**Kick-off: radio-controlled rescue boat for model ponds**

Our dealers keep being asked for a work boat that clubs can send out when a model stalls in mid-pond. It should fetch the casualty by pushing or towing, without marking it. We expect to sell 120 a year.

**What it has to do**
- Handle casualties up to 170 mm in beam, and pull 18 N at the bollard.
- Pick up floating bits of 0.3 kg at the bow and 0.2 kg at the stern, and stay upright with either.
- Line itself up beside a casualty with no way on.
- Show the operator what he is about to catch, 60 m off and at dusk.
- Get itself home after weed or a line has fouled it, and stay afloat if swamped.

**What it has to fit**
- Packed for the car, ready to run, no more than 900 x 300 x 330 mm over everything. One person launches it, so 4 kg at most.
- Clubs already own two-cell lithium packs: 7.4 V, 5 Ah, 138 x 47 x 25 mm, with an XT60 plug. One pack should give ten minutes with everything running. Changing it takes two minutes at the pondside, without tools.
- Fresh water, rain and spray. It may lie in the sun at 50 °C.
- Radio and video equipment must be bought in with its approvals.

**Money**
Dealers can sell it at about €1,800, so parts and labour must stay under €900.

**Who makes it**
Our own shop has benches for woodwork, sheet plastic, small machining, soldering, electronics and painting. Regular suppliers offer laminating, vacuum forming, moulding, casting, laser cutting, tube bending, plating, 3D printing and circuit boards.

# The design

Three loads shape this boat: the 18 N pull, the small weights lifted at each end, and a casualty that bumps or snatches. The packed size decides how the catching gear is carried.

**Reaching past both ends, then packing into 900 mm**

Pushing needs two soft prongs ahead of the stem, and towing needs a line held clear of the rudders. Fixed prongs would reach about 139 mm ahead of a 785 mm hull, which makes 924 mm and misses the limit before anything is added at the stern. So both tools swing. The bow fork turns 180° from lying back over the deck to pointing ahead at the waterline. The stern frame turns 160° from over the aft house to 227 mm behind the transom.

I consider a catamaran. With a 170 mm gap inside the 300 mm width, each hull is 65 mm wide. It would be steadier, but there are two hulls to form, trim and seal, and the electrics are split. The cost aim decides for one hull, 185 mm wide.

The fork's foam arms stand 224 mm apart and are 30 mm thick, which leaves 194 mm between them for a 170 mm casualty. Inside the foam is a bent 12 x 2 mm tube of 6061-T4. If one tip takes the whole 18 N, the tube sees 18 x 93.5 = 1,680 N mm of bending and 18 x 90 = 1,620 N mm of twist at the lever. That is about 16 MPa combined, and the 3.2 mm screw hole there may raise it fourfold, to 64 MPa, against a yield of about 110 MPa. The tube stops 45 mm short of each tip, so the foam behind each tip's small nylon cap cushions a bump.

Bits shorter than about 200 mm would fall between the arms. For these a nylon net of 20 mm mesh lies in the box. Six hook-and-loop straps hold it to the foam, from 20 mm behind the tips up to the crossbar, and it comes off for pushing and for the car. Its leaded front hem is 244 mm long where the gap has widened to 204 mm, so it sags about 60 mm and passes under the bits. Behind the hem the net is cut 40 mm longer than the arms, so that it bags below the hem and keeps the bits in as the fork rises. At the arms' uprights the net narrows to 200 mm, to stay off the stem. With it on, a second end point in the handset stops the fork 45° above its lowest place. There net and arms form a pocket, far ahead of the lamps and camera.

The towing frame is two strips of 5052 aluminium, 15 x 3 mm, tied by a spacer and two crossbars. Between its tips hangs a line of shock cord with wire tails, which drops over a bow or a rudder and softens the snatch.

**Turning the fork and the frame**

One choice is a servo below deck with pushrods, but moving rods need slots in the deck. I put a waterproof servo on the rocker's own axis, inside a dome, so that only its lead goes below, through a potted well. The printed cradle under it is also the hatch, and the same cradle serves both ends.

The bow needs 0.3 x 9.81 x 0.203 = 0.60 N m for the load at the tips, plus about 0.10 N m for the fork itself: 0.70 N m. The stern needs 0.2 x 9.81 x 0.265 = 0.52 N m for a bit hanging from the frame's tips, plus about 0.14 N m: 0.66 N m. Each servo is rated at 1.06 N m and stalls at 3.2 N m. A sprung servo saver between servo and lever gives way at 0.9 N m, so a knock or an end-point error does not go straight into the gears.

Pushing is a different case. The tips lie 90 mm below the axis, and 18 N makes 1.62 N m, more than the saver holds. This moment presses the lowered levers onto two rubber buffers 20.5 mm from the axis, with about 79 N between them. The servo does not carry the push.

Towing from the frame's tips, 44 mm below the axis, makes 0.79 N m, which the saver holds. With a line that leads upward, the frame rises toward the pull, which does no harm within the saver's 25° of give; the handbook must forbid steeper pulls. If one strip took the whole pull, its 32.5 mm splay would bend it the thin way: 18 x 32.5 / 22.5 = 26 MPa, or some 78 MPa at a screw hole, against a yield of about 160 MPa.

**18 N without cooking the motors**

A single screw would be cheaper, but one weed-wrapped propeller would then strand the boat. I use two 35 mm propellers, each with its own 540 motor, controller and 10 A fuse. Each must give 9 N. The ideal power for that is 9^1.5 / √(2 x 1000 x 0.00096) = 19.5 W. The motor delivers 0.04 N m at 8,000 rpm, or 33.5 W, so the propeller may waste four tenths of it.

At 8 A and 7.4 V each motor takes 59 W and sheds about 26 W in a closed hull. Air vents would let water in. Instead, a pickup behind each propeller feeds a coil round the motor. At an estimated 0.4 l/min the water warms by only 1 K. How hot the motors get depends on the contact between coil and can, and is to be measured at full pull.

The ground stainless shafts run in brass bushes, with grease as the seal. Tube and strut hang loose by 1 mm until the coupled shaft spins freely, and are then set in epoxy, so the formed hull needs no accurate bores. In the sun the ABS grows more than the shaft: 87 mm x 74 x 10⁻⁶ x 30 K = 0.19 mm. The thrust collar is therefore set with 0.2 mm of float.

Two linked rudders steer. For lining up with no way on, a 380 motor drives an impeller in an 18 mm tunnel across the forefoot. The tunnel has a jog, so that the motor sits dry behind a lip seal.

**A shell for 120 boats a year**

Laid-up fibreglass would make a good hull, but it takes hours of hand work each time. I vacuum-form ABS in a hollow mould, to a mean wall of 1.8 mm. The sides lean out 1° so that it releases. Decks, frames and house panels are routed from ABS sheet and bonded; the visible panels are 1.5 mm thick, and the house panels are mitred. None of them needs a tool.

Along each side, two blocks of closed-cell foam, 180 x 36 x 38 mm, are glued on with their undersides at the waterline, 46 mm above the keel. They are there to hold the boat up when a load hangs on one tip of the fork. At 15° of heel the low pair sinks about 31 mm: 31 x 38 x 360 mm is 0.42 litres, or 4.2 N, and at 110 mm from the middle that makes 0.46 N m. The gap between the two blocks leaves the cooling outlet open, and the thruster's mouths lie ahead of them.

Beds, cradles, levers, domes and camera brackets are printed in PA12. At 120 or 240 a year, moulds for so many different shapes would not pay. Prints that seal the hull's bottom get epoxy paint. Flat metal is laser-cut and round parts are turned.

The house lifts off for the battery. Screws would miss the no-tools demand, so four pairs of magnets hold it. They meet face to face and set the foam gasket at 2 mm from its free 3 mm. One plug joins house and hull.

On the roof are a pan-tilt camera with its own 5.8 GHz transmitter and two searchlights. Radio, video, servos, controllers and couplings are all bought.

The camera and its small servos are not sealed, so a clear acrylic cover, vacuum-formed to a mean wall of 1 mm, is bedded on the roof in silicone. Through its whole swing the head reaches 57 mm from the pan axis and 96 mm above the roof; the cover leaves 60 and 101 mm. The head stands far enough aft for the cover's whole foot, 138 mm across, to lie on the flat roof. To mend the head, the silicone is cut.

**Wiring, building and mending**

The pack feeds a board with a main relay and a fused branch for each motor and each rocker servo. A sealed button on the aft roof works the relay. Rocker leads run along the open middle of the hull, with a loop of slack at a plug under each hatch. Leads through the roof are potted in glands, and hoses are tied behind barbs.

I bond in the thruster, motor bed, frames and stern fittings first, then align the shafts, then fit steering, most of the foam, and electrics. The decks and then the outer floats go on after that, and the rockers and house last. Later, once its dome is off, and at the bow the fork, four screws release a whole rocker with the decks in place.

**Checking against the memo**

The bow net lies in the box, and the model that follows shows the boat without it.

- Packed size: met, at 785 x 265 x 297 mm, over fork and camera cover, against 900 x 300 x 330 mm. The outer floats are 260 mm across. The net is strapped on at the pond; I must ask the buyer whether that counts as ready to run.
- Mass: the design figure is 3.2 kg, and my add-up with fittings, outer floats and camera cover comes nearer 3.6 kg. Both are under 4 kg, and the net adds only 30 g; to be weighed.
- Casualty beam: met, with 194 mm between the arms. Leaving no marks: to be tested.
- Pull of 18 N: to be tested.
- Loads of 0.3 and 0.2 kg: met for torque, since both stay under the savers' 0.9 N m through the whole swing. That holds with the net too: a load on its hem lies 220 mm out and needs 0.3 x 9.81 x 0.220 = 0.65 N m, and with 0.06 N m for the wet net and 0.10 N m for the fork that makes 0.81 N m, so no saver may give way a tenth early. Picking up is to be tested at both ends. At the bow it is still missed for compact, nearly sunken bits that draw more than 60 mm, which the net's hem pushes ahead. They need a deeper hem, and perhaps a stronger saver. At the stern the undersides of the lowered crossbars lie 1 and 9 mm above the waterline, so only the towline can catch a bit: the frame needs a net too, which isn't in the model yet.
- Staying upright: I expect it with 0.3 kg lying across both tips, or with 0.2 kg at the stern, to be tested. The same load on one tip heels the boat with 0.3 x 9.81 x 0.118 = 0.35 N m. With the fork overhead I put the centre of mass at (3.6 x 80 + 0.3 x 335) / 3.9 = 100 mm above the keel, and the bare hull's metacentre near 110 mm. The hull alone would hardly resist, and I would expect a capsize. A fork narrow enough to cure it would not take the casualties, and ballast would cost mass. The outer floats' 0.46 N m at 15° should hold the boat up; to be tested with the fork overhead and stowed. Until a test shows that they do, the handbook must forbid it.
- Ten minutes on a pack: 5 Ah / 23 A gives 13 minutes, but only 10.4 if a fifth stays in the pack to spare its cells; to be tested, and the motors' current cut if it falls short.
- Pack fit and voltage: met, with 141 mm between the stops for the 138 mm pack, and motor controllers for 7.4 V. The change needs no tools, but the stern frame must be lowered before the house lifts off; the two minutes are to be timed.
- Lining up with no way on, and sight at 60 m and at dusk through the camera cover: to be tested. The handset and screen are still to be chosen.
- Home after fouling: expected with one fouled propeller, since the other has its own fuse and controller; to be tested. With both fouled it is stranded. I see no cheap cure, and ask the buyer whether coming home on one propeller is enough.
- Afloat when swamped: there are 1.2 litres of foam inside, but motors, battery and metal weigh about as much under water. The margin comes from the outer floats: 0.96 litres, less their own 0.14 kg, lift about 0.8 kg more; to be tested.
- Rain and spray: to be tested, on the camera cover's silicone joint as elsewhere. Heat and misting inside the cover are to be tested too.
- Sun at 50 °C: the shaft float covers 30 K with almost nothing to spare; to be tested, and widened if the closed hull gets hotter.
- Approved radio equipment: to be bought that way.
- €900: not costed; parts and labour must be priced before release. A formed hull and camera cover, untooled sheet and printed parts, the shared cradle and the bought drives serve it.

design.py (build123d, millimetres) builds the pieces and their assembly, and ends with product, the parts list, where each made piece names the folder of its shop programs. Its other words: bodies: what moves as one, the first standing still; joins: how the copies of a body hold; joints: a tree, each at 0 in the pose drawn; holds_by: the pair that keeps a setting, or hand, or load; stops: copies that meet at the end of a range; loops: pins that close a linkage; cables: drawn only; order: each copy with the way it comes from, and how far; show: about six seconds of the product at work; yearly: how many are made in a year; spec: the ratings, loads, sizes and flows of such a product; drives: what moves each axis; tools: tool points with their payload; balances: it walks, flies, swims or balances. Part 1 of 4:

FILE: design.py
"""Radio-controlled salvage boat: pushing fork, towing frame, pan-tilt camera. x to port, y aft from the stem, z up from the keel."""

import functools
import math

from build123d import *


# Hull and decks
LENGTH, BEAM = 785, 185
HULL_WALL = 1.8
BOND, BEDDING = 0.1, 0.2  # bond lines: between cut faces, and of filled epoxy on the formed inside of the hull
M3_CLEAR, INSERT_HOLE, LEAD_IN = 3.4, 4, 0.3  # clearance hole, the hole that an M3 insert is melted into, and the chamfer at a bore's mouth
AFT_DECK, FORE_DECK, STEP_Y, DECK_EDGE = 85, 108, 328, 1
SIDE_DRAFT = 1
STEM_HALF, QUARTER_R = 22, 10
BOW_LINE = [(STEM_HALF, 0), (47, 17), (64, 41), (77, 76), (87, 126), (BEAM / 2, 205)]
# The bottom's control net: keel (y, z), then garboard, bilge and edge (x, y, z)
LINES = [((-14, 82), (12, -14, 88), (24, -14, 92), (44, -14, 98)),
         ((8, 74), (12, 8, 83), (30, 8, 88), (60, 4, 93)),
         ((26, 60), (17, 36, 76), (42, 34, 86), (80, 26, 92)),
         ((38, 32), (26, 70, 50), (52, 72, 82), (94, 66, 93)),
         ((66, 8), (38, 106, 24), (66, 116, 70), (98, 116, 100)),
         ((120, 0), (52, 150, 3), (80, 156, 24), (95, 160, 98)),
         ((190, 0), (56, 205, 0), (86, 210, 6), (96, 210, 74)),
         ((270, 0), (56, 275, 0), (88, 275, 8), (98, 275, 48)),
         ((360, 0), (56, 360, 0), (88, 360, 9), (98, 360, 42)),
         ((450, 0), (56, 450, 0), (88, 450, 9), (98, 450, 42)),
         ((540, 10), (56, 540, 12), (86, 540, 20), (98, 540, 44)),
         ((630, 32), (56, 630, 35), (82, 630, 39), (98, 630, 48)),
         ((710, 38), (56, 710, 41), (80, 710, 45), (98, 710, 50)),
         ((800, 39), (56, 800, 42), (80, 800, 46), (98, 800, 50))]
PANEL, PLATE, THICK_PLATE, STRIP, INWALE = 1.5, 3, 4, 3, 5  # ABS sheet and strip
REBATE = 0.5  # seats for the coaming and the steps in the decks, and for the floor in the house's walls
RELIEF = 3.4  # in corners that the router can't cut sharp
BOW_DOUBLER_END, STERN_DOUBLER_START, DOUBLER_PLAY = 128, 668, 1  # the play clears the hull's thicker rim
FORE_FRAME, MID_FRAME, AFT_FRAME = 205, 372, 548
FRAME_FLOOR, AFT_FRAME_FLOOR, FRAME_INNER, LIMBER = 11, 52, 72, 7
BED_PEG_X = 20  # the mid frame is notched over two pegs of the motor bed
COAMING_HALF, COAMING_Y, COAMING_TOP = 54.5, (172, 533.5), 116
RIM_WIDTH, RIM_CORNER, RIM_LEAD_IN = 8, 24, 3  # the lead-in finds the house's skirt from 4 aside
GASKET, GASKET_W, GASKET_SQUEEZE = 3, 4, 1  # foam bands under the house and the rockers
MAGNET_D, MAGNET_H, MAGNET_SEAT = 10, 3, 2
MAGNETS = [(s * 40, y) for y in (186, 520) for s in (1, -1)]
FOAM_SHEET, BOW_FLOAT_END, STERN_FLOAT_Z, SIDE_FLOAT_X, SIDE_FLOAT_Z = 25, 165, 44, 55, 46  # the floats bear the swamped boat
OUTER_FLOAT, OUTER_FLOAT_Y, OUTER_FLOAT_Z = (180, 36, 38), (300, 500), 64  # outside, from the waterline up, with a gap at the cooling outlets

# Deckhouses
HOUSE_HALF, FRONT_HALF, FRONT_Y, CHEEK_Y, HOUSE_END = 75, 52, 162, 201, 384
BROW_Z, ROOF = 179, 195
AFT_HALF, AFT_END, AFT_ROOF = 57, 536, 149
SKIRT_GAP = 0.6  # over the decks: the gasket carries the house
RIM_TOP = COAMING_TOP + THICK_PLATE
FLOOR_Z = RIM_TOP + GASKET - GASKET_SQUEEZE
FLOOR_TOP = FLOOR_Z + PLATE
ROOF_STRIP, ROOF_STRIP_Y = 140, (305, 459)
WINDOW, WINDOW_PITCH, FRONT_WINDOW_Z, SIDE_WINDOWS = (8, 10), 18.5, 166.5, (303, 178)
AFT_WINDOW, AFT_WINDOW_PITCH, AFT_WINDOWS = (12, 10), 32, (462, 134)
PANE, PANE_LAP = 1, 3
LAMP_X, LAMP_Y, LAMP_HINGE, LAMP_RISE, LAMP_SIZE = 66, 207, 8, 15, 20
LENS_D, BEZEL, EMITTER_D, EMITTER_BACK, EMITTER_LEGS, LEG_T = 15, (1.2, 0.8), 8, 1.5, 14.5, 0.3  # 1 W emitter with two solder legs
POST_D, POST_H, POST_FLATS, POST_SLOT, POST_JAW, POST_STUD, LAMP_LUG = 9, 12, 7, 4, 8, 7, 3.8
POST_HEXAGON = (8, 3)  # at its foot: flats and height
FERRULE_Y, GLAND_Y, BUTTON_Y = 222, 309, 411
FERRULE, GLAND = (6, 8, 10, 3.2), (12, 14, 19, 6.5)  # thread, flats, height and bore
LAMP_WIRE, LAMP_WIRE_X, LAMP_JOINT_X = 1.2, 0.7, 6  # and half their spread, in the ferrule and on the emitter's legs
HEAD_LEADS = {"pan": (1.3, 3, -1.8), "tilt": (1.6, 3, 0), "video": (1.6, 2, 1.9)}  # thickness, cores, and y in the gland
SIDE_LIGHT = (80.5, 221, 177)
SIDE_LIGHT_WIRE_Z = 168
SOCKET_Y, SOCKET_HOLES, SOCKET_SHELL = 310, 33.3, (24.6, 7.9)  # D-sub 15

# Rockers: x toward the driven lever, y toward midships, z from the deck
BOW_PIVOT, STERN_PIVOT, PIVOT_H = 50, 744, 24
DOME_R, DOME_H, DOME_WALL, DOME_Y = 60, 46, 2, 20
BOW_DOME_BACK, STERN_DOME_FLAT = 25, -32
BOW_RECESS, BOW_SLOT, BOW_SILL, RECESS_DEPTH, STERN_SLOT = (13, 31), (18.5, 27.5), 8, 5, (16, 28)
STERN_RECESS, STERN_GAP, STERN_RECESS_END = 3, (21.5, 26.5), -10  # abaft the flat top each slot is a trough with a narrow gap
BASE_END = (100, 82)  # width and y of the base's square end
BASE_FEET, BASE_TOP, SEAL_WASHER = 1, 5, 0.5  # the base stands on four feet, which set its gasket's squeeze
HATCH_SCREWS = [(s * x, y) for x, y in ((35, -14), (32, 56)) for s in (1, -1)]
HATCH = (86, 47, 26.5)  # width, length, middle
LEAD_WELL, WELL, WELL_FOOT, ROCKER_LEAD = (-12, 16), (10, 4), -4, 2  # the servo's plug passes the well, and its lead is potted there
ROCKER_PLUG, ROCKER_PLUG_AT = (28, 8, 4), (14, 42, -20)  # it comes up through the hatch with the cradle
LUG_X, LUG_Y, LUG_Z = 44, 23, 22  # the bow dome's screws
TAB_Y, TAB_Z = 46, 11  # the stern dome's screws, reached through its slots
LEVER_X, BOW_LEVER_T, BAR_T = 22.5, 4, 3
HUB_CIRCLE, HUB_D, HUB_T, JOURNAL_D, JOURNAL_L = 14, 20, 4, 6, 9  # the idler's hub
JOURNAL_PLAY, HUB_PILOT = 0.06, (6, 1.8)
CHEEK_X, BUSH_D, BUSH_FLANGE = (32, 38), 8, (11, 1)
BUFFER, BUFFER_AT, BUFFER_TOP = (8, 7, 5), (24.5, -20.5), 8.8  # rubber blocks on which the lowered levers land
# Standard servo, from the underside of its ears: holes 49.5 x 10, 25-tooth spline
SERVO_L, SERVO_W, SERVO_AXIS, SERVO_DOWN, SERVO_UP, SERVO_EARS, SERVO_EAR = 40.4, 20, 10.1, 26.7, 10, 54.5, 2.5
SERVO_COLLAR, SERVO_SPLINE, SERVO_THREAD, SERVO_LEAD_Z, SPLINE_D, SPLINE_TEETH = 11.6, 15.4, 5.5, -22.7, 5.9, 25
SERVO_HOLES = [(x, y) for x in (-34.85, 14.65) for y in (-5, 5)]
SERVO_POSTS = [(-39, -30.55), (10.35, 19)]  # along its case, on each side of a window of 40.9
HORN_FOOT, HORN_TOP, ARM_T = SERVO_COLLAR + 0.3, SERVO_SPLINE + 1, 4  # its horns
# Servo saver: a sprung cam that gives way at 0.9 N m and by 25 degrees each way, so that no stop, casualty or tow stalls a rocker's servo
SAVER_D, SAVER_T, SAVER_CIRCLE, SAVER_BARREL, SAVER_CORE, SAVER_TOP, SAVER_CAP, SAVER_GIVE = 30, 3.2, 24, 15, 9, 25.4, 1.4, 25
SAVER_DOG = (30, 2)  # the angle and the height of the dog that ends its travel
SAVER_RECESS = 1.2  # in the bow lever, so that the screws' heads stay within the dome's slot
FORK_Y, FORK_HALF, FORK_RISE, FORK_TIP = 132, 112, 82, (118, 232, 222)
FORK_BEND = 30  # the tube takes no tighter bend
CORE_D, CORE_WALL, FOAM_D, CLEVIS_W, CLEVIS_H = 12, 2, 30, 10, 25
FORK_NOSE = 45  # the core ends so far short of each tip, and the foam ahead of it takes a bump
CAP_D, CAP_H, CAP_STEM = 18, 7, 6
BOW_SWING, STERN_SWING = 180, 160
BAR_DROP, BAR_HUB, BAR_W, BAR_SPLAY, BAR_BENDS, BAR_BEND_R = 37, 23.5, 15, 32.5, (62, 131), 3
BAR_DISC = 32  # round the saver's screws
BAR_ROOT, BAR_MIDDLE, BAR_END = (58, 25), 88, (138, 46)  # (length, angle) from the middle part's direction
SPACER_AT, CROSSBARS_AT, WIRE_AT = 52, (40, 92), 136
SPACER_D, CROSSBAR_D, BIGHT = 8, 6, 80
TOW_WIRE, SHOCK_CORD, TOW_SLEEVE = 1, 3, (5, 10)  # the towline, and the sleeves that join its cord to its wire tails

# Camera head: from the pan axis on the roof
PAN_Y, TILT_Y, TILT_Z = 272, -13, 45
COVER, COVER_FLANGE, COVER_WALL, COVER_ROUND = (64, 60.5, 102), 69, 1, 30  # radii at foot and top, and height; the head sweeps a radius of 57 and a height of 96
HEAD_BASE, HEAD_BASE_Y, HEAD_SCREWS = (35, 42, 3), 2, (28, 35)
NECK_Y, NECK_Z, NECK_HALF, YOKE_X = (-13, 23), (12, 25), 11, (16.5, 20)
NECK_SCREWS = [(-9.5, 21.5), (20, 21.5)]
HORN_LEAN, HORN_SEAT, PAN_SCREW_Z, TILT_BOSS = 25, 18, 2.1, 0.8
# 9 g servo, from the underside of its ears: 21-tooth spline, holes 27.8 apart
MICRO_L, MICRO_W, MICRO_AXIS, MICRO_DOWN, MICRO_UP, MICRO_EAR, MICRO_HORN = 22.8, 12.2, 6.1, 15.9, 6.8, 2.5, 15
MICRO_HOLES = (-19.2, 8.6)
PLATFORM_Z, PLATFORM_T, PAD_T, CAMERA_Y = 6.3, 2, 5, -11

# Shaft lines: z aft along the shaft from the propeller's middle
SHAFT_X, PROP_Y, PROP_Z, SHAFT_SLOPE, SHAFT_D, SHAFT_BORE = 36, 702, 18.5, 5, 3.96, 4
SHAFT_ENDS, SHAFT_THREAD, SHAFT_FLAT, FLAT_DEPTH = (-228, 3), 13, 22, 0.5
PROP_D, PROP_PITCH, PROP_HUB = 35, 26, 6
STRUT_Z, STRUT_D, LEG, LEG_SEAT, LEG_TOP = (-26, -10), 8, (14, 1.5), 1, 50
TUBE_Z, TUBE_D, TUBE_WALL, TUBE_BUSH, GREASE_Z, GREASER_H = (-204, -62), 8, 0.5, 8, -190, 20
GREASER_D, GREASER_SPIGOT, GREASER_THREAD, GREASE_WAY = 6, (3, 0.8), 7, 1.5
GREASER_LEAN = 10  # inboard, so that a key passes the coaming's corner
WASHER_T, COLLAR_L, COUPLING_Z, COUPLING_L, MOTOR_Z = 0.8, 5, -243, 25, -248.5
END_FLOAT = 0.2  # each collar is set on a feeler, so that a warm hull does not pinch the thrust washers
MOUNT_W, MOUNT_T, MOUNT_DROP, MOUNT_RISE, MOUNT_FOOT, MOUNT_SCREWS = 38, 2, 22, 14, 25, (10, 18)
MOTOR_SCREWS = 25  # 540 motor
SHAFT_SLOT, LEG_SLOT, LOG_Z = (573, 631, 10.4), (20, 4), (-138, -72)
LOG_LIP = -128  # the log's lower lip ends here on a land, over the end of the hull's slot
LINE_PLAY, LEG_POCKET_Z = 1, (41, 52)  # tube and strut float by this all round, until the shaft has lined them up and epoxy sets them
# Cooling: the propeller's wash drives 0.4 l/min through a coil on each motor, which takes its 26 W at some 30 K over the pond
WATER_D, WATER_BORE, HOSE_D, HOSE_CUFF, HOSE_GRIP, HOSE_BEND = 4, 3, 5, 5.7, 7, 10
BARB = [(3.8, 0), (4.8, -2.7), (4.8, -3)]  # on every tube's end, for hose of 3: diameters, and lengths from the tip
COIL_TURNS, COIL_PITCH, COIL_TAIL, COIL_Z = 5.75, 4.2, 20, -28
SKIN_FITTING_D, PICKUP, PICKUP_Z = 5, (45, 720), (28, 54)  # pickups and outlets pass the hull at this diameter
OUTLET_Y, OUTLET_Z, OUTLET_FLANGE, OUTLET_L = 400, 71, (10, 1.5), 11.5  # flush in each topside, 25 above the water, where the stream is a tell-tale
HOSE_WAY = (80, 60, 8)  # x, z and diameter of the aft frame's holes
# Steering
RUDDER_Y, RUDDER_Z, RUDDER_CHORD, RUDDER_NOSE, RUDDER_PIN, RUDDER_PIN_Z = 738, (1, 38), 33, 11, 1.5, 22
RUDDER_TUBE_Z, RUDDER_HEAD, STOCK_Z = (38.5, 64), (10, 8), 10
TILLER_R, TILLER_HUB, TILLER_T, STEER_Y, LINK_EYE, LINK_W, LINK_T = 18, 6.5, 6, 504, 9, 6, 2
STEER_DEPTH = 29  # room under the ears for any standard servo
TILLER_Z = RUDDER_TUBE_Z[1] + WASHER_T
LINK_Z = TILLER_Z + TILLER_T
# Thruster: z down the shaft from the motor's face; both mouths lie a diameter under water
THRUSTER_AT, THRUSTER_SLOPE = (12, 185, 26.5), 10
TUNNEL_D, TUNNEL_WALL, TUNNEL_KNEE, PORT_LEG = 18, 2, 42, (-12, 155, 14)
LIP_NOTCH, TUNNEL_LIPS = 14, (14, 31)  # a notch ends each mouth's lower lip on a land, so far from its knee
THRUSTER_EARS = [(s * 14, 12) for s in (1, -1)]
THRUSTER_SCREWS = 16  # 380 motor
IMPELLER_END, IMPELLER_L, THRUSTER_SHAFT_L, THRUSTER_FLAT = 60, 8, 47, 8
SEAL_D, SEAL_W, SEAL_SEAT, SEAL_LEAD_IN = 10, 4, 25.5, 0.8  # rotary shaft seal 4 x 10 x 4, in a bore of 10 H8
HOUSING_D, HOUSING_NOSE, HOUSING_Z = 12, 7, (20.5, 27, 35)  # z: of the seat's mouth, the shoulder and the tip
HOUSING_PILOT, HOUSING_SLOT = 10.1, (7, 8.5)  # its bore centres the 380 motor's boss; the slot passes that motor's screws and a key
THRUSTER_COUPLING, THRUSTER_COUPLING_Z, THRUSTER_GRUBS = (9, 16), 4, (2.5, 13.5)  # the set screws' places count from the coupling's end
# Electrics
BATTERY, BATTERY_Y, STRAP_Y, STRAP = (47, 138, 25), 287, (250, 324), (20, 1.2)
BATTERY_STOP, BATTERY_PLAY = 40, 1.5
SHELF, SHELF_Y, SHELF_Z, SHELF_POSTS = (90, 108), 416, 68, [(38, 381), (-38, 381), (0, 446)]
BOARD, BOARD_CORNER, BOARD_Y, BOARD_SCREWS, SPACER_H = (86, 76, 1.6), 3, 402, (78, 68), 6
ESC_X, ESC_Y, THRUSTER_ESC_Y, RADIO_Y, RECEIVER_X, REGULATOR_X = 45, 325, 255, 456, 24, -22
DRIVE_ESC, THRUSTER_ESC, REGULATOR_SIZE, RECEIVER_SIZE = (30, 38, 18), (24, 32, 12), (32, 22, 10), (40, 24, 13)
RECEIVER_SOCKETS, RECEIVER_ROW, SOCKET_DEPTH, BUTTON_TAGS = (9, 3.6), 7, 7, 9.5
DRIVE_CAN, THRUSTER_CAN, TERMINALS, TERMINAL_L = (35.8, 50), (27.7, 37.8), 0.66, 5  # 540 and 380 motors; the terminals' spread is a share of the can
# The board's sockets: pin 1 (minus), and the pitch at which the pins follow aft
SOCKETS = {"J1": (-32, 12, 7.2), "J2": (29, -32, 5), "J3": (-29, -32, 5), "J4": (19, -32, 5), "J5": (-19, -32, 5), "J6": (38, 8, 2.5),
           "J7": (9.5, -34, 3.96), "J8": (-9.5, -34, 3.96), "J9": (0, -34, 2.5)}
SOCKET_HEIGHT = {"J1": 16, **dict.fromkeys(("J2", "J3", "J4", "J5"), 10), **dict.fromkeys(("J6", "J9"), 7), **dict.fromkeys(("J7", "J8"), 11)}

LOW = (Align.CENTER, Align.CENTER, Align.MIN)
HIGH = (Align.CENTER, Align.CENTER, Align.MAX)
SIDES = (1, -1)


def block(x, y, z):
    """A box between the given pairs of coordinates."""
    x, y, z = sorted(x), sorted(y), sorted(z)
    return Solid.make_box(x[1] - x[0], y[1] - y[0], z[1] - z[0], Plane((x[0], y[0], z[0])))


def rod(d, start, way, length):
    """A cylinder from a point along a direction."""
    return Solid.make_cylinder(d / 2, length, Plane(start, z_dir=way))


def aim(at, z, x=None):
    """The place at a point whose z, and x, point as given."""
    return Plane(at, x_dir=x, z_dir=z).location


def polar(length, angle):
    return Vector(length, 0).rotate(Axis.Z, angle)


def turned(*profile):
    """A body of revolution about z from its (radius, z) corners."""
    with BuildPart() as p:
        with BuildSketch(Plane.XZ):
            Polygon(*profile, align=None)
        revolve(axis=Axis.Z)
    return p.part


def mouth(d, at, way, size=LEAD_IN):
    """The lead-in of a bore that starts at a point and runs along a direction."""
    return Solid.make_cone(d / 2 + size, d / 2 - size, 2 * size, Plane(at, z_dir=way))


def lip_notch(width, at, way, length):
    """A round-ended notch under a bore, from a point of its axis on: it ends the lip on a land, where the bore runs out at a flat angle."""
    with BuildPart() as p:
        with BuildSketch(Plane(at, x_dir=way, z_dir=way.cross(Vector(0, 0, 1)).cross(way))):
            SlotOverall(length, width, align=(Align.MIN, Align.CENTER))
        extrude(amount=-width)
    return p.part


def tapped_hole(d, core, thread, depth):
    """A blind tapped hole down from z = 0, with the drill's point."""
    return turned((0, 0), (0, -depth - 0.3 * core), (core / 2, -depth), (core / 2, -thread), (d / 2, -thread), (d / 2, 0))


def link_outline(*eyes):
    """Circles (x, y, radius), each joined to the first by its tangents."""
    with BuildSketch() as s:
        x0, y0, r0 = eyes[0]
        for x, y, r in eyes:
            with Locations((x, y)):
                Circle(r)
        for x, y, r in eyes[1:]:
            way, lean = math.degrees(math.atan2(y - y0, x - x0)), math.degrees(math.acos((r0 - r) / math.hypot(x - x0, y - y0)))
            a, b = Vector(x0, y0), Vector(x, y)
            Polygon(a + polar(r0, way - lean), b + polar(r, way - lean), b + polar(r, way + lean), a + polar(r0, way + lean), align=None)
    return s.sketch


# ---------------------------------------------------------------- hull

def faired(points):
    """Cuts the corners of a run of points twice."""
    for _ in range(2):
        points = [points[0], *(p for a, b in zip(points, points[1:]) for p in (a * 0.75 + b * 0.25, a * 0.25 + b * 0.75)), points[-1]]
    return points[:1] + points[3:-3] + points[-1:]


def bottom(inset):
    """The port half of the bottom and the bow's flare, inset along its normal."""
    stations = list(zip(faired([Vector(-0.5, *row[0]) for row in LINES]), *(faired([Vector(row[k]) for row in LINES]) for k in (1, 2, 3))))

    def spot(i, t):
        a, b, c, d = stations[min(max(i, 0), len(stations) - 1)]
        return a * (1 - t) ** 3 + b * 3 * t * (1 - t) ** 2 + c * 3 * t * t * (1 - t) + d * t ** 3

    def normal(i, t):
        return (spot(i, t + 0.01) - spot(i, t - 0.01)).cross(spot(i + 1, t) - spot(i - 1, t)).normalized()

    net = [[spot(i, k / 10) + normal(i, k / 10) * inset for k in range(11)] for i in range(len(stations))]
    return Face.make_surface_from_array_of_points(net, tol=0.03, min_deg=3, max_deg=3)


def half_beam(z, inset=0.0):
    return BEAM / 2 - inset - (FORE_DECK - z) * math.tan(math.radians(SIDE_DRAFT))


def plan(z, inset):
    """The port half of the topsides' outline at height z: stem plate, bow, side, quarter, transom."""
    side = half_beam(z, inset)
    inset, ways = BEAM / 2 - side, [polar(1, 28), Vector(0, 1)]
    sheer = Edge.make_spline([Vector(p) for p in BOW_LINE], ways, scale=False)
    points = [sheer @ (k / 8) + (sheer % (k / 8)).rotate(Axis.Z, 90) * inset for k in range(1, 9)]
    stem, end = Vector(STEM_HALF - inset / 4, inset), LENGTH - inset
    a, b = Vector(side, LENGTH - QUARTER_R), Vector(BEAM / 2 - QUARTER_R, end)
    return Wire([Edge.make_line((0, inset), stem), Edge.make_spline([stem, *points], ways, scale=False), Edge.make_line(points[-1], a),
                 Edge.make_tangent_arc(a, (0, 1), b), Edge.make_line(b, (0, end)), Edge.make_line((0, end), (0, inset))])


@functools.cache
def hull_form(inset):
    """The hull as one solid, inset from its skin, and running on above the deck."""
    half = Solid.make_loft([plan(z, inset).moved(Pos(0, 0, z)) for z in (-4, FORE_DECK + 10)], ruled=True)
    half = max(half.split(bottom(inset), Keep.ALL), key=lambda s: s.center().Z)
    return half.fuse(half.mirror(Plane.YZ)).clean()


def room():
    """What may be bonded into the hull fills no more than this."""
    return hull_form(HULL_WALL + BEDDING)


def shaft_line(side):
    return Pos(side * SHAFT_X, PROP_Y, PROP_Z) * Rot(-90 - SHAFT_SLOPE, 0, 0)


LEG_FOOT = (shaft_line(1) * Pos(0, LEG_SEAT - STRUT_D / 2, sum(STRUT_Z) / 2)).position
THRUSTER = Pos(THRUSTER_AT) * Rot(0, -THRUSTER_SLOPE, 0) * aim((0, 0, 0), (-1, 0, 0), (0, -1, 0))  # z to starboard, y up
THRUSTER_WAY = Plane(THRUSTER).z_dir
TUNNEL_LEGS = [(Vector(THRUSTER_AT) + THRUSTER_WAY * TUNNEL_KNEE, THRUSTER_WAY), (Vector(PORT_LEG), Vector(1, 0, 0))]  # each from its knee outward


def topside(side, y, z, inset=0.0):
    """A place on the hull's flat side: z points square into the hull, and x aft."""
    return Pos(side * half_beam(z, inset), y, z) * Rot(0, side * SIDE_DRAFT, 0) * aim((0, 0, 0), (-side, 0, 0), (0, 1, 0))


OUTLETS = {s: topside(s, OUTLET_Y, OUTLET_Z) for s in SIDES}


def make_hull():
    with BuildPart() as p:
        add(hull_form(0))
        add(hull_form(HULL_WALL), mode=Mode.SUBTRACT)
        add(block((-BEAM, BEAM), (-10, STEP_Y), (FORE_DECK - PANEL, 200)), mode=Mode.SUBTRACT)
        add(block((-BEAM, BEAM), (STEP_Y - PANEL, LENGTH + 10), (AFT_DECK - PANEL, 200)), mode=Mode.SUBTRACT)
        with BuildSketch():  # for stuffing tubes, struts, rudder tubes and cooling water
            with GridLocations(2 * SHAFT_X, 0, 2, 1):
                with Locations((0, (SHAFT_SLOT[0] + SHAFT_SLOT[1]) / 2)):
                    SlotOverall(SHAFT_SLOT[1] - SHAFT_SLOT[0], SHAFT_SLOT[2], rotation=90)
                with Locations((0, LEG_FOOT.Y)):
                    SlotOverall(*LEG_SLOT, rotation=90)
                with Locations((0, RUDDER_Y)):
                    Circle(TUBE_D / 2 + BOND)
            with Locations(*[(s * PICKUP[0], PICKUP[1]) for s in SIDES]):
                Circle(SKIN_FITTING_D / 2 + BOND)
        extrude(amount=60, mode=Mode.SUBTRACT)
        with Locations(*OUTLETS.values()):
            Cylinder(SKIN_FITTING_D / 2 + BOND, 4 * HULL_WALL, mode=Mode.SUBTRACT)
        add([rod(TUNNEL_D, knee, way, BEAM / 2) for knee, way in TUNNEL_LEGS], mode=Mode.SUBTRACT)
    return p.part


BOW = Pos(0, BOW_PIVOT, FORE_DECK)
STERN = Pos(0, STERN_PIVOT, AFT_DECK) * Rot(0, 0, 180)


def on_deck(rocker, x, y):
    return tuple((rocker * Pos(x, y)).position)[:2]


def sheer(z, inset, y0, y1):
    """The hull's outline from y0 to y1."""
    with BuildSketch() as s:
        add(Face(plan(z, inset)))
        mirror(about=Plane.YZ)
        with Locations((0, (y0 + y1) / 2)):
            Rectangle(2 * BEAM, y1 - y0, mode=Mode.INTERSECT)
    return s.sketch


def hatch_holes(rocker):
    """The opening under a rocker, and the holes for its inserts."""
    with BuildSketch() as s:
        with Locations(*[on_deck(rocker, *at) for at in HATCH_SCREWS]):
            Circle(INSERT_HOLE / 2)
        with Locations(on_deck(rocker, 0, HATCH[2])):
            RectangleRounded(*HATCH[:2], 8)
    return s.sketch


SEAT_HALF, SEAT_Y = COAMING_HALF + BOND, (COAMING_Y[0] - BOND, COAMING_Y[1] + BOND)


def deck(z, y0, y1, rocker, end):
    """The hatch's inserts are melted through it and its doubler once the two are cemented; end: the coaming's end that it bears."""
    with BuildPart() as p:
        extrude(sheer(z - PANEL, 0, -1, LENGTH + 1), PANEL, dir=(0, 0, 1))
        fillet(p.edges().filter_by(Axis.Z).sort_by(Axis.Y)[:2], 2 * DECK_EDGE)
        fillet(p.faces().sort_by(Axis.Z)[-1].edges(), DECK_EDGE)
        add(block((-BEAM, BEAM), (y0, y1), (0, PANEL)), mode=Mode.INTERSECT)
        with BuildSketch():
            add(hatch_holes(rocker))
            with Locations((0, sum(COAMING_Y) / 2)):
                RectangleRounded(2 * (COAMING_HALF - PANEL), COAMING_Y[1] - COAMING_Y[0] - 2 * PANEL, 2)
        extrude(amount=PANEL, mode=Mode.SUBTRACT)
        with BuildSketch(Plane.XY.offset(PANEL)):  # the seat of the coaming, and on the aft deck of the steps
            with Locations((0, sum(SEAT_Y) / 2)):
                Rectangle(2 * SEAT_HALF, SEAT_Y[1] - SEAT_Y[0])
            with Locations(*[(s * (SEAT_HALF - 1), SEAT_Y[end] - SIDES[not end]) for s in SIDES]):
                Circle(1.5)  # the cutter runs into the corner
            if end:
                with Locations((0, y0)):
                    Rectangle(2 * BEAM, 2 * (PANEL + BOND))
        extrude(amount=-REBATE, mode=Mode.SUBTRACT)
    return p.part


def make_foredeck():
    return deck(FORE_DECK, -1, STEP_Y, BOW, 0)


def make_aft_deck():
    return deck(AFT_DECK, STEP_Y - PANEL, LENGTH + 1, STERN, 1)


def make_deck_step():
    foot, inner = AFT_DECK - REBATE, COAMING_HALF - PANEL
    rise = FORE_DECK - PANEL - foot
    with BuildPart() as p:
        with BuildSketch():
            Polygon((inner, 0), (half_beam(foot), 0), (half_beam(foot + rise), rise), (inner, rise), align=None)
        extrude(amount=PANEL / 2, both=True)
    return p.part


def doubler(z, y0, y1, rocker, windows):
    """Cemented under a deck on the bench, with pins through the inserts' holes; it centres that deck in the hull. windows: (x, y, width, length) from the rocker."""
    with BuildPart() as p:
        with BuildSketch():
            add(sheer(z - PANEL - PLATE, HULL_WALL + DOUBLER_PLAY, y0, y1))
            add(hatch_holes(rocker), mode=Mode.SUBTRACT)
            for x, y, width, length in windows:
                with Locations(on_deck(rocker, x, y)):
                    RectangleRounded(width, length, 6, mode=Mode.SUBTRACT)
        extrude(amount=PLATE, dir=(0, 0, 1))
    return p.part


def make_bow_doubler():
    return doubler(FORE_DECK, -1, BOW_DOUBLER_END, BOW, [(0, -21, 54, 30), (0, 63, 48, 14), *((s * 60, 48, 20, 46) for s in SIDES)])


def make_stern_doubler():
    return doubler(AFT_DECK, STERN_DOUBLER_START, LENGTH, STERN, [(0, -18, 54, 26), (0, 63, 48, 14), *((s * 66, 19, 32, 100) for s in SIDES)])


FORE_INWALE, AFT_INWALE = STEP_Y - PANEL - STRIP - FORE_FRAME - 0.5, STERN_DOUBLER_START - STEP_Y


def make_fore_inwale():
    with BuildPart() as p:
        Box(INWALE, FORE_INWALE, INWALE, align=(Align.CENTER, Align.MIN, Align.CENTER))
    return p.part


def make_aft_inwale():
    with BuildPart() as p:
        Box(INWALE, AFT_INWALE, INWALE, align=(Align.CENTER, Align.MIN, Align.CENTER))
    return p.part


def station(y):
    return Plane.XZ.offset(-y)


def frame(y, deck_z, floor, holes):
    """A U frame cut to the hull's section at y; the inwales lie on its horns."""
    cut = (room() & station(y) * Face.make_rect(2 * BEAM, 2 * (deck_z - PANEL - INWALE))).faces()[0]
    with BuildPart() as p:
        with BuildSketch():
            add(station(y).to_local_coords(cut))
            with Locations((0, floor + 100)):
                RectangleRounded(2 * FRAME_INNER, 200, 30 if floor < AFT_FRAME_FLOOR else 8, mode=Mode.SUBTRACT)
            for x, z, d in holes:
                with Locations((x, z)):
                    Circle(d / 2, mode=Mode.SUBTRACT)
        extrude(amount=PLATE, dir=(0, 0, 1))
    return p.part


def make_fore_frame():
    return frame(FORE_FRAME, FORE_DECK, FRAME_FLOOR, [(0, HULL_WALL, LIMBER)])


def make_mid_frame():
    return frame(MID_FRAME, AFT_DECK, FRAME_FLOOR, [(x, HULL_WALL, LIMBER) for x in (-BED_PEG_X, 0, BED_PEG_X)])


def make_aft_frame():
    tube_z = PROP_Z + (PROP_Y - AFT_FRAME + PLATE / 2) * math.tan(math.radians(SHAFT_SLOPE))
    port = [(SHAFT_X, tube_z, TUBE_D + 3 * LINE_PLAY), HOSE_WAY, (14, 33, 21), (59, 35, 19)]  # stuffing tube, feed hose and two lightening holes
    return frame(AFT_FRAME, AFT_DECK, AFT_FRAME_FLOOR, [(0, 16, 10), *((s * x, z, d) for s in SIDES for x, z, d in port)])


def make_coaming_side():
    (front, back), fore, aft = COAMING_Y, FORE_DECK - REBATE, AFT_DECK - REBATE
    with BuildPart() as p:
        with BuildSketch():
            Polygon((front, fore), (STEP_Y + BOND, fore), (STEP_Y + BOND, aft), (back, aft), (back, COAMING_TOP), (front, COAMING_TOP), align=None)
        extrude(amount=PANEL / 2, both=True)
    return p.part


def coaming_end(height, thickness):
    with BuildPart() as p:
        Box(2 * (COAMING_HALF - PANEL), height, thickness, align=(Align.CENTER, Align.MAX, Align.CENTER))
    return p.part


def make_coaming_front():  # thick enough for its short seams to need no strips
    return coaming_end(COAMING_TOP - FORE_DECK + REBATE, PLATE)


def make_coaming_back():
    return coaming_end(COAMING_TOP - AFT_DECK + REBATE, PANEL)


def strip(length):
    with BuildPart() as p:
        Box(STRIP, STRIP, length)
    return p.part


def make_step_strip():  # backs a step's seam with the hull, or with the coaming
    return strip(FORE_DECK - AFT_DECK)


def make_coaming_strip():  # backs the seam in an aft corner
    return strip(COAMING_TOP - AFT_DECK + REBATE)


def make_coaming_rim():
    length = COAMING_Y[1] - COAMING_Y[0]
    with BuildPart() as p:
        with BuildSketch():
            x, y0, y1 = COAMING_HALF - RIM_WIDTH, COAMING_Y[0] + RIM_WIDTH, COAMING_Y[1] - RIM_WIDTH
            port = [(x - RIM_CORNER, y0), (x, y0 + RIM_CORNER), (x, y1 - RIM_CORNER), (x - RIM_CORNER, y1)]  # the corners stay, for the magnets
            with Locations((0, sum(COAMING_Y) / 2)):
                Rectangle(2 * COAMING_HALF, length)
            Polygon(*port, *((-x, y) for x, y in port[::-1]), align=None, mode=Mode.SUBTRACT)
        extrude(amount=THICK_PLATE)
        chamfer(p.faces().sort_by(Axis.Z)[-1].outer_wire().edges(), RIM_LEAD_IN)
        with Locations(*[(x, y, THICK_PLATE) for x, y in MAGNETS]):
            Cylinder(MAGNET_D / 2 + BOND, MAGNET_SEAT, align=HIGH, mode=Mode.SUBTRACT)
    return p.part


def make_house_gasket():
    inset = (RIM_LEAD_IN + RIM_WIDTH - GASKET_W) / 2
    width, length = 2 * (COAMING_HALF - inset), COAMING_Y[1] - COAMING_Y[0] - 2 * inset
    with BuildPart() as p:
        with BuildSketch():
            RectangleRounded(width, length, 2 + GASKET_W)
            RectangleRounded(width - 2 * GASKET_W, length - 2 * GASKET_W, 2, mode=Mode.SUBTRACT)
        extrude(amount=GASKET)
    return p.part


def tapered_float(start, fore_half, aft_half):
    with BuildPart() as p:
        with BuildSketch() as s:
            Polygon((-fore_half, start), (fore_half, start), (aft_half, BOW_FLOAT_END), (-aft_half, BOW_FLOAT_END), align=None)
            fillet(s.vertices(), 4)
        extrude(amount=FOAM_SHEET)
    return p.part


def make_bow_float():
    return tapered_float(106, 48, 72)


def make_forepeak_float():
    return tapered_float(80, 22, 64)


def make_side_float():
    fore, step, aft = FORE_FRAME + PLATE, STEP_Y - PANEL - 1, MID_FRAME - PLATE
    with BuildPart() as p:
        with BuildSketch():
            Polygon((fore, SIDE_FLOAT_Z), (aft, SIDE_FLOAT_Z), (aft, AFT_DECK - PANEL), (step, AFT_DECK - PANEL), (step, FORE_DECK - PANEL), (fore, FORE_DECK - PANEL),
                    align=None)
        extrude(amount=FOAM_SHEET)
    return p.part


def make_outer_float():
    """x along the hull's side, z into it."""
    with BuildPart() as p:
        Box(*OUTER_FLOAT, align=HIGH)
        fillet(p.faces().sort_by(Axis.Z)[0].edges(), 8)
    return p.part


def make_stern_float():
    with BuildPart() as p:
        with BuildSketch():
            RectangleRounded(140, 112, 4, align=(Align.CENTER, Align.MIN))
        extrude(amount=FOAM_SHEET)
    return p.part


# ---------------------------------------------------------------- deckhouses

def both(*points):
    """A port outline, closed by its mirror image."""
    return [*points, *((-x, y, z) for x, y, z in points[::-1])]


def house_faces():
    """The outer face of each panel by its corners, for the main house and for the aft one."""
    fore, aft, step = FORE_DECK + SKIRT_GAP, AFT_DECK + SKIRT_GAP, STEP_Y + 1
    front, cheek, end, tail = (FRONT_HALF, FRONT_Y), (HOUSE_HALF, CHEEK_Y), (HOUSE_HALF, HOUSE_END), (AFT_HALF, AFT_END)
    main = {"front": both((*front, fore), (*front, BROW_Z)), "brow": both((*front, BROW_Z), (*cheek, ROOF)),
            "roof": both((*cheek, ROOF), (*end, ROOF)), "back": both((*end, ROOF), (*end, aft)),
            "port cheek": [(*front, fore), (*cheek, fore), (*cheek, ROOF), (*front, BROW_Z)],
            "port side": [(*cheek, ROOF), (*cheek, fore), (HOUSE_HALF, step, fore), (HOUSE_HALF, step, aft), (*end, aft), (*end, ROOF)]}
    low = {"aft roof": both((AFT_HALF, HOUSE_END, AFT_ROOF), (*tail, AFT_ROOF)), "aft back": both((*tail, AFT_ROOF), (*tail, aft)),
           "port aft side": [(AFT_HALF, HOUSE_END, aft), (*tail, aft), (*tail, AFT_ROOF), (AFT_HALF, HOUSE_END, AFT_ROOF)]}
    for house in (main, low):
        house.update({name.replace("port", "starboard"): [(-x, y, z) for x, y, z in corners] for name, corners in house.items() if "port" in name})
    return main, low


HOUSES = house_faces()


def face_plane(name):
    """The plane of a panel's outer face; its z points into the house."""
    house = next(h for h in HOUSES if name in h)
    a, b, c = map(Vector, house[name][:3])
    inward = (b - a).cross(c - a).normalized()
    if inward.dot(Vector(0, 300 if house is HOUSES[0] else 460, 130) - a) < 0:
        inward = -inward
    return Plane(a, x_dir=(b - a).normalized(), z_dir=inward)


def panel(name, windows=(), holes=(), corner=0.8, grooved=True):
    """A house panel lying on its outer face, mitred to its neighbours and grooved for the floor. windows: (middle, width, height); holes: (middle, diameter)."""
    house, plane = next(h for h in HOUSES if name in h), face_plane(name)
    flat = lambda point: tuple(plane.to_local_coords(Vector(point)))[:2]
    upright = abs(plane.x_dir.Z) > 0.5
    with BuildPart() as p:
        with BuildSketch():
            Polygon(*map(flat, house[name]), align=None)
            for at, width, height in windows:
                with Locations(flat(at)):
                    RectangleRounded(width, height, corner, rotation=90 * upright, mode=Mode.SUBTRACT)
            for at, d in holes:
                with Locations(flat(at)):
                    Circle(d / 2, mode=Mode.SUBTRACT)
        extrude(amount=PANEL, dir=(0, 0, 1))
        if grooved:
            with BuildSketch(Plane.XY.offset(PANEL)):
                with Locations(flat((*house[name][0][:2], FLOOR_Z + (PLATE - BOND) / 2))):
                    Rectangle(LENGTH, PLATE + BOND, rotation=90 * upright)
            extrude(amount=-REBATE, mode=Mode.SUBTRACT)
        for other, corners in house.items():
            if other != name and (shared := set(corners) & set(house[name])):
                at = Vector(min(shared))
                way = plane.to_local_coords(at + face_plane(other).z_dir - plane.z_dir) - plane.to_local_coords(at)
                split(bisect_by=Plane(plane.to_local_coords(at), z_dir=way))
    return p.part


def row(count, pitch):
    return [(k - (count - 1) / 2) * pitch for k in range(count)]


def make_house_front():
    return panel("front", [((x, FRONT_Y, FRONT_WINDOW_Z), *WINDOW) for x in row(5, WINDOW_PITCH)])


def make_house_brow():
    return panel("brow", grooved=False)


HEAD_FEET = [(x, PAN_Y + HEAD_BASE_Y + y) for x in row(2, HEAD_SCREWS[0]) for y in row(2, HEAD_SCREWS[1])]


def make_house_roof():  # what is screwed to it is bedded in silicone
    lamps = [((s * LAMP_X, y, ROOF), d) for s in SIDES for y, d in ((LAMP_Y, 4.2), (FERRULE_Y, 6.2))]
    return panel("roof", holes=[*lamps, ((0, GLAND_Y, ROOF), 12.2), *(((x, y, ROOF), 2.2) for x, y in HEAD_FEET)], grooved=False)


def make_house_back():
    sill = AFT_ROOF - 5  # the opening to the aft house
    return panel("back", [((0, HOUSE_END, sill - 50), 2 * (AFT_HALF - PANEL + REBATE), 100)], corner=3, grooved=False)


def make_port_cheek():
    return panel("port cheek")


def make_starboard_cheek():
    return panel("starboard cheek")


def house_side(name, x):
    wires = ((x, SIDE_LIGHT[1], SIDE_LIGHT_WIRE_Z), 2.2)  # the side light's two wires are potted in it with silicone
    return panel(name, [((x, SIDE_WINDOWS[0] + y, SIDE_WINDOWS[1]), *WINDOW) for y in row(5, WINDOW_PITCH)], [wires])


def make_port_side():
    return house_side("port side", HOUSE_HALF)


def make_starboard_side():
    return house_side("starboard side", -HOUSE_HALF)


def make_aft_house_roof():
    return panel("aft roof", holes=[((0, BUTTON_Y, AFT_ROOF), 19.2)], grooved=False)  # 19 mm push button


def make_aft_house_back():
    return panel("aft back")


def aft_side(name, x):
    return panel(name, [((x, AFT_WINDOWS[0] + y, AFT_WINDOWS[1]), *AFT_WINDOW) for y in row(4, AFT_WINDOW_PITCH)])


def make_port_aft_side():
    return aft_side("port aft side", AFT_HALF)


def make_starboard_aft_side():
    return aft_side("starboard aft side", -AFT_HALF)


def pane(count, pitch, window):
    with BuildPart() as p:
        Box((count - 1) * pitch + window[0] + 2 * PANE_LAP, window[1] + 2 * PANE_LAP, PANE, align=LOW)
    return p.part


def make_window_pane():
    return pane(5, WINDOW_PITCH, WINDOW)


def make_aft_window_pane():
    return pane(4, AFT_WINDOW_PITCH, AFT_WINDOW)


HOUSE_POST = FLOOR_Z - AFT_DECK - SKIRT_GAP


def make_house_post():  # stiffens a side's skirt
    with BuildPart() as p:
        Box(INWALE, INWALE, HOUSE_POST, align=HIGH)
    return p.part


def make_corner_strip():  # stands on the floor in a corner, and bears the roof
    return strip(ROOF - PANEL - FLOOR_TOP)


def make_aft_corner_strip():
    return strip(AFT_ROOF - PANEL - FLOOR_TOP)


def make_roof_strip():  # backs the seam between a side and a roof
    return strip(ROOF_STRIP)


def make_house_floor():  # the walls are built up on its edge
    inset, back = PANEL - REBATE + BOND, HOUSE_END - PANEL - BOND
    mitre = inset * math.tan(math.atan2(CHEEK_Y - FRONT_Y, HOUSE_HALF - FRONT_HALF) / 2), inset * math.tan(math.atan2(HOUSE_HALF - FRONT_HALF, CHEEK_Y - FRONT_Y) / 2)
    port = [(FRONT_HALF - mitre[0], FRONT_Y + inset), (HOUSE_HALF - inset, CHEEK_Y + mitre[1]), (HOUSE_HALF - inset, back), (AFT_HALF - inset, back),
            (AFT_HALF - inset, AFT_END - inset)]
    with BuildPart() as p:
        with BuildSketch():
            Polygon(*port, *((-x, y) for x, y in port[::-1]), align=None)
            with Locations(*[(s * (port[3][0] + 1), port[3][1] + 1) for s in SIDES]):
                Circle(RELIEF / 2, mode=Mode.SUBTRACT)  # filled by the cement that seals the floor to the walls
            for y0, y1 in ((196, SOCKET_Y - 14), (SOCKET_Y + 14, 510)):
                with Locations((0, (y0 + y1) / 2)):
                    RectangleRounded(94, y1 - y0, 12, mode=Mode.SUBTRACT)
            with Locations(*[(0, y + s * 22) for s, y in zip(SIDES, COAMING_Y)]):  # both openings run on between the magnets
                RectangleRounded(60, 24, 8, mode=Mode.SUBTRACT)
            with Locations((0, SOCKET_Y)):  # D-sub 15 cut-out
                RectangleRounded(28, 11.5, 2, mode=Mode.SUBTRACT)
                with GridLocations(SOCKET_HOLES, 0, 2, 1):
                    Circle(1.55, mode=Mode.SUBTRACT)
        extrude(amount=PLATE)
        with Locations(*MAGNETS):
            Cylinder(MAGNET_D / 2 + BOND, MAGNET_SEAT, align=LOW, mode=Mode.SUBTRACT)
    return p.part


# ---------------------------------------------------------------- lights

LAMP_FACE, LAMP_BACK, LAMP_WELL = -10, 1, EMITTER_LEGS + 1
LAMP_AXIS = aim((0, LAMP_BACK, LAMP_RISE), (0, -1, 0), (1, 0, 0))


def make_lamp_housing():
    depth, r = LAMP_BACK - LAMP_FACE, LENS_D / 2 + BOND
    with BuildPart() as p:
        with BuildSketch(Plane(LAMP_AXIS)):
            RectangleRounded(LAMP_SIZE, LAMP_SIZE, 2)
        extrude(amount=depth)
        with BuildSketch(Plane(LAMP_AXIS).offset(depth)):  # inside the bezel
            RectangleRounded(LAMP_SIZE - 2 * BEZEL[0], LAMP_SIZE - 2 * BEZEL[0], 1)
        extrude(amount=-BEZEL[1], mode=Mode.SUBTRACT)
        with Locations(LAMP_AXIS):
            with GridLocations(LAMP_SIZE - 4, LAMP_SIZE - 4, 2, 2):
                Cylinder(1.8, 4, align=HIGH)  # corner posts
        add(LAMP_AXIS * ring(LAMP_WELL, LAMP_WELL + 2, -EMITTER_BACK, 0))  # round the legs, their joints and the potting
        with BuildSketch(Plane.YZ):
            add(link_outline((0, 0, 3.5), (-2.5, 7, 3.5)))
            Circle(1.1, mode=Mode.SUBTRACT)
        extrude(amount=LAMP_LUG / 2, both=True)
        add(LAMP_AXIS * turned((0, -1), (EMITTER_D / 2 + 0.2, -1), (EMITTER_D / 2 + 0.2, 1), (r, depth - 2.5), (r, depth + 1), (0, depth + 1)), mode=Mode.SUBTRACT)
    return p.part


def make_lamp_lens():
    depth, r = LAMP_BACK - LAMP_FACE, LENS_D / 2
    return turned((0, 4.5), (2.8, 4.5), (2.8, 1), (4.15, 1), (r, depth - 2.5), (r, depth - 1), (3, depth - 1), (3, depth - 2.5), (0, depth - 2.5))

def make_lamp_led():
    """Its legs lie on the housing's back, where the wires are soldered to them."""
    with BuildPart() as p:
        add(turned((0, -EMITTER_BACK), (EMITTER_D / 2, -EMITTER_BACK), (EMITTER_D / 2, 0.8), (2.5, 0.8), (2.5, 2.5), (1.2, 3.8), (0, 4)))
        Box(EMITTER_LEGS, 1.5, LEG_T, align=HIGH)
    return p.part


def make_lamp_potting():
    with BuildPart() as p:
        add(ring(EMITTER_D, LAMP_WELL, -EMITTER_BACK, 0))
        Box(EMITTER_LEGS, 1.5, LEG_T, align=HIGH, mode=Mode.SUBTRACT)
        with GridLocations(2 * LAMP_JOINT_X, 0, 2, 1):
            Cylinder(LAMP_WIRE / 2 + BOND, EMITTER_BACK, align=HIGH, mode=Mode.SUBTRACT)
    return p.part


def lead_section(d, cores):
    return cores * d + BOND, d + BOND


def make_gland_potting():  # closes the gland round its three flat leads
    with BuildPart() as p:
        with BuildSketch():
            Circle(GLAND[3] / 2)
            for d, cores, y in HEAD_LEADS.values():
                with Locations((0, y)):
                    SlotOverall(*lead_section(d, cores), mode=Mode.SUBTRACT)
        extrude(amount=GLAND[2] - 1)
    return p.part


def make_ferrule_potting():
    with BuildPart() as p:
        with BuildSketch():
            Circle(FERRULE[3] / 2)
            SlotCenterToCenter(2 * LAMP_WIRE_X, LAMP_WIRE + BOND, mode=Mode.SUBTRACT)
        extrude(amount=FERRULE[2] - 1)
    return p.part


def post_hexagon():
    with BuildSketch() as s:
        RegularPolygon(POST_HEXAGON[0] / 2, 6, major_radius=False, rotation=30)
    return s.sketch


def make_lamp_post():
    with BuildPart() as p:
        add(turned((0, -POST_STUD), (1.5, -POST_STUD), (2, 0.5 - POST_STUD), (2, 0), (POST_D / 2, 0), (POST_D / 2, POST_H), (0, POST_H)))  # M4 stud
        with BuildSketch():
            Circle(POST_D)
            add(post_hexagon(), mode=Mode.SUBTRACT)
        extrude(amount=POST_HEXAGON[1], mode=Mode.SUBTRACT)
        with Locations((0, 0, POST_H)):
            Box(POST_SLOT, POST_D, POST_JAW, align=HIGH, mode=Mode.SUBTRACT)
            with GridLocations(POST_FLATS + 2, 0, 2, 1):
                Box(2, POST_D, POST_JAW, align=HIGH, mode=Mode.SUBTRACT)
        add(rod(2.2, (0, 0, LAMP_HINGE), (-1, 0, 0), POST_D), mode=Mode.SUBTRACT)
        add(rod(4.2, (0, 0, LAMP_HINGE), (1, 0, 0), POST_D), mode=Mode.SUBTRACT)  # the screw's head passes, and clamps the lug to the other jaw
    return p.part


def make_port_light_screen():
    out, fore, aft, high = 10.5, -13, 7, 15
    x = SIDE_LIGHT[0] - HOUSE_HALF
    with BuildPart() as p:
        add(block((-x, out - x), (fore, aft + 1.5), (-2, high)))
        chamfer(p.edges().filter_by(Axis.X).group_by(Axis.Z)[-1].sort_by(Axis.Y)[0], 11)
        fillet(p.edges().filter_by(Axis.Y).group_by(Axis.Z)[-1].sort_by(Axis.X)[-1], 4)
        add(block((1.2 - x, out), (fore - 1, aft), (0, high + 1)), mode=Mode.SUBTRACT)
        Cylinder(1.7, 6, mode=Mode.SUBTRACT)  # the LED's leads
    return p.part


def make_starboard_light_screen():
    return mirror(make_port_light_screen(), Plane.YZ)


# ---------------------------------------------------------------- rockers

SERVO_X = LEVER_X - SERVO_SPLINE  # the saver's flange lies level with the spline's end
ROCKER_SERVO = aim((SERVO_X, 0, PIVOT_H), (1, 0, 0), (0, -1, 0))
TABS = [(s * sum(STERN_SLOT) / 2, TAB_Y) for s in SIDES]
BUFFERS = [(s * BUFFER_AT[0], BUFFER_AT[1]) for s in SIDES]


def base_outline(inset=0.0):
    with BuildSketch() as s:
        with Locations((0, DOME_Y)):
            Circle(DOME_R - DOME_WALL - 0.8 - inset)
        with Locations((0, STERN_DOME_FLAT + DOME_WALL + 0.5 + inset)):
            Rectangle(2 * DOME_R, 2 * DOME_R, align=(Align.CENTER, Align.MIN), mode=Mode.INTERSECT)
    return s.sketch


def make_rocker_gasket():
    with BuildPart() as p:
        with BuildSketch():
            add(base_outline())
            add(base_outline(GASKET_W), mode=Mode.SUBTRACT)
        extrude(amount=GASKET)
    return p.part


def buffer_outline(play=0.0):
    with BuildSketch() as s:
        RectangleRounded(BUFFER[0] + 2 * play, BUFFER[1] + 2 * play, 1.5 + play)
    return s.sketch


def make_rocker_buffer():
    with BuildPart() as p:
        extrude(buffer_outline(), BUFFER[2], dir=(0, 0, 1))
    return p.part


def make_rocker_cradle():  # its base is the hatch
    with BuildPart() as p:
        with BuildSketch(Plane.XY.offset(BASE_TOP)):
            add(base_outline())
            with Locations((0, BASE_END[1])):
                RectangleRounded(BASE_END[0], BASE_END[1] - DOME_Y, 1, align=(Align.CENTER, Align.MAX))
        extrude(amount=BASE_TOP - GASKET + GASKET_SQUEEZE, dir=(0, 0, -1))
        extrude(Plane.XY.offset(BASE_TOP) * base_outline(GASKET_W + 0.3), BASE_TOP - BASE_FEET, dir=(0, 0, -1))  # the gasket lies round this step
        with BuildSketch():  # hollowed from below, between ribs under the uprights, the screws and the buffers
            add(base_outline(GASKET_W + 2))
            for y in (HATCH_SCREWS[0][1], HATCH_SCREWS[2][1]):
                with Locations((0, y)):
                    Rectangle(2 * DOME_R, 8, mode=Mode.SUBTRACT)
            with Locations((SERVO_X - 4.5, 0), (-sum(CHEEK_X) / 2, 0)):
                Rectangle(9, 4 * DOME_R, mode=Mode.SUBTRACT)
            with Locations(*BUFFERS):
                Rectangle(BUFFER[0] + 2 * DOME_WALL, 2 * BUFFER[1], mode=Mode.SUBTRACT)
        extrude(amount=BASE_TOP - DOME_WALL, mode=Mode.SUBTRACT)
        with Locations(*HATCH_SCREWS):
            Cylinder(3.5, BASE_FEET, align=LOW)
            Cylinder(M3_CLEAR / 2, BASE_TOP, align=LOW, mode=Mode.SUBTRACT)
        for wall, mode in ((DOME_WALL, Mode.ADD), (0, Mode.SUBTRACT)):  # the lead's well
            with BuildSketch(Plane.XY.offset(WELL_FOOT)):
                with Locations(LEAD_WELL):
                    RectangleRounded(WELL[0] + 2 * wall, WELL[1] + 2 * wall, 1 + wall)
            extrude(amount=BASE_TOP - WELL_FOOT, mode=mode)
        for a, b in SERVO_POSTS:
            add(block((SERVO_X - 9, SERVO_X), (-a, -b), (BASE_TOP, PIVOT_H + SERVO_W / 2)))
        add(block((SERVO_X - 3, SERVO_X), (-SERVO_POSTS[0][0], -SERVO_POSTS[1][1]), (BASE_TOP, PIVOT_H - SERVO_W / 2 - 0.25)))
        with Locations(ROCKER_SERVO):
            with Locations(*SERVO_HOLES):
                Cylinder(1.4, 9, align=HIGH, mode=Mode.SUBTRACT)
        with BuildSketch(Plane.YZ.offset(-CHEEK_X[1])):  # idler cheek
            Polygon((-10, BASE_TOP), (10, BASE_TOP), (7, PIVOT_H), (-7, PIVOT_H), align=None)
            with Locations((0, PIVOT_H)):
                Circle(7)
                Circle(BUSH_D / 2 + BOND, mode=Mode.SUBTRACT)
        extrude(amount=CHEEK_X[1] - CHEEK_X[0], dir=(1, 0, 0))
        add(mouth(BUSH_D + 2 * BOND, (-CHEEK_X[0], 0, PIVOT_H), (-1, 0, 0), 0.5), mode=Mode.SUBTRACT)
        with BuildSketch(Plane.XY.offset(BUFFER_TOP - BUFFER[2])):  # the buffers' seats
            with Locations(*BUFFERS):
                add(buffer_outline(BOND))
        extrude(amount=BUFFER[2], mode=Mode.SUBTRACT)
        for s in SIDES:
            add(block((s * (LUG_X - 3.5), s * (LUG_X + 3.5)), (LUG_Y - 8, LUG_Y), (BASE_TOP, LUG_Z + 3.5)))
            add(rod(2.3, (s * LUG_X, LUG_Y, LUG_Z), (0, -1, 0), 9), mode=Mode.SUBTRACT)
        with Locations(*[(x, y, TAB_Z) for x, y in TABS]):
            Cylinder(3.5, TAB_Z - BASE_FEET, align=HIGH)
            Cylinder(1.15, 8.2, align=HIGH, mode=Mode.SUBTRACT)
    return p.part


def make_rocker_potting():
    with BuildPart() as p:
        with BuildSketch(Plane.XY.offset(WELL_FOOT)):
            RectangleRounded(*WELL, 1)
            SlotOverall(*lead_section(ROCKER_LEAD, 3), mode=Mode.SUBTRACT)
        extrude(amount=BASE_TOP - WELL_FOOT - 1)
    return p.part


def make_rocker_plug():
    with BuildPart() as p:
        Box(*ROCKER_PLUG)
        add(block((0, ROCKER_PLUG[0]), (-5, 5), (1.4, 3)), mode=Mode.SUBTRACT)  # the plug is thinner than the socket's shroud
    return p.part


def dome_form(inset, drop=None):
    """A hemisphere with its top cut flat."""
    r, top = DOME_R - inset, DOME_H - (inset if drop is None else drop)
    with BuildPart() as p:
        with BuildSketch(Plane.XZ) as s:
            Circle(r)
            Rectangle(r + 1, top, align=(Align.MIN, Align.MIN), mode=Mode.INTERSECT)
            if not inset:
                fillet(s.vertices().group_by(Axis.Y)[-1].sort_by(Axis.X)[-1], 5)
        revolve(axis=Axis.Z)
    return p.part.moved(Pos(0, DOME_Y, 0) * Rot(0, 0, 90))


def between(xs, s, y, z):
    return block((s * xs[0], s * xs[1]), y, z)
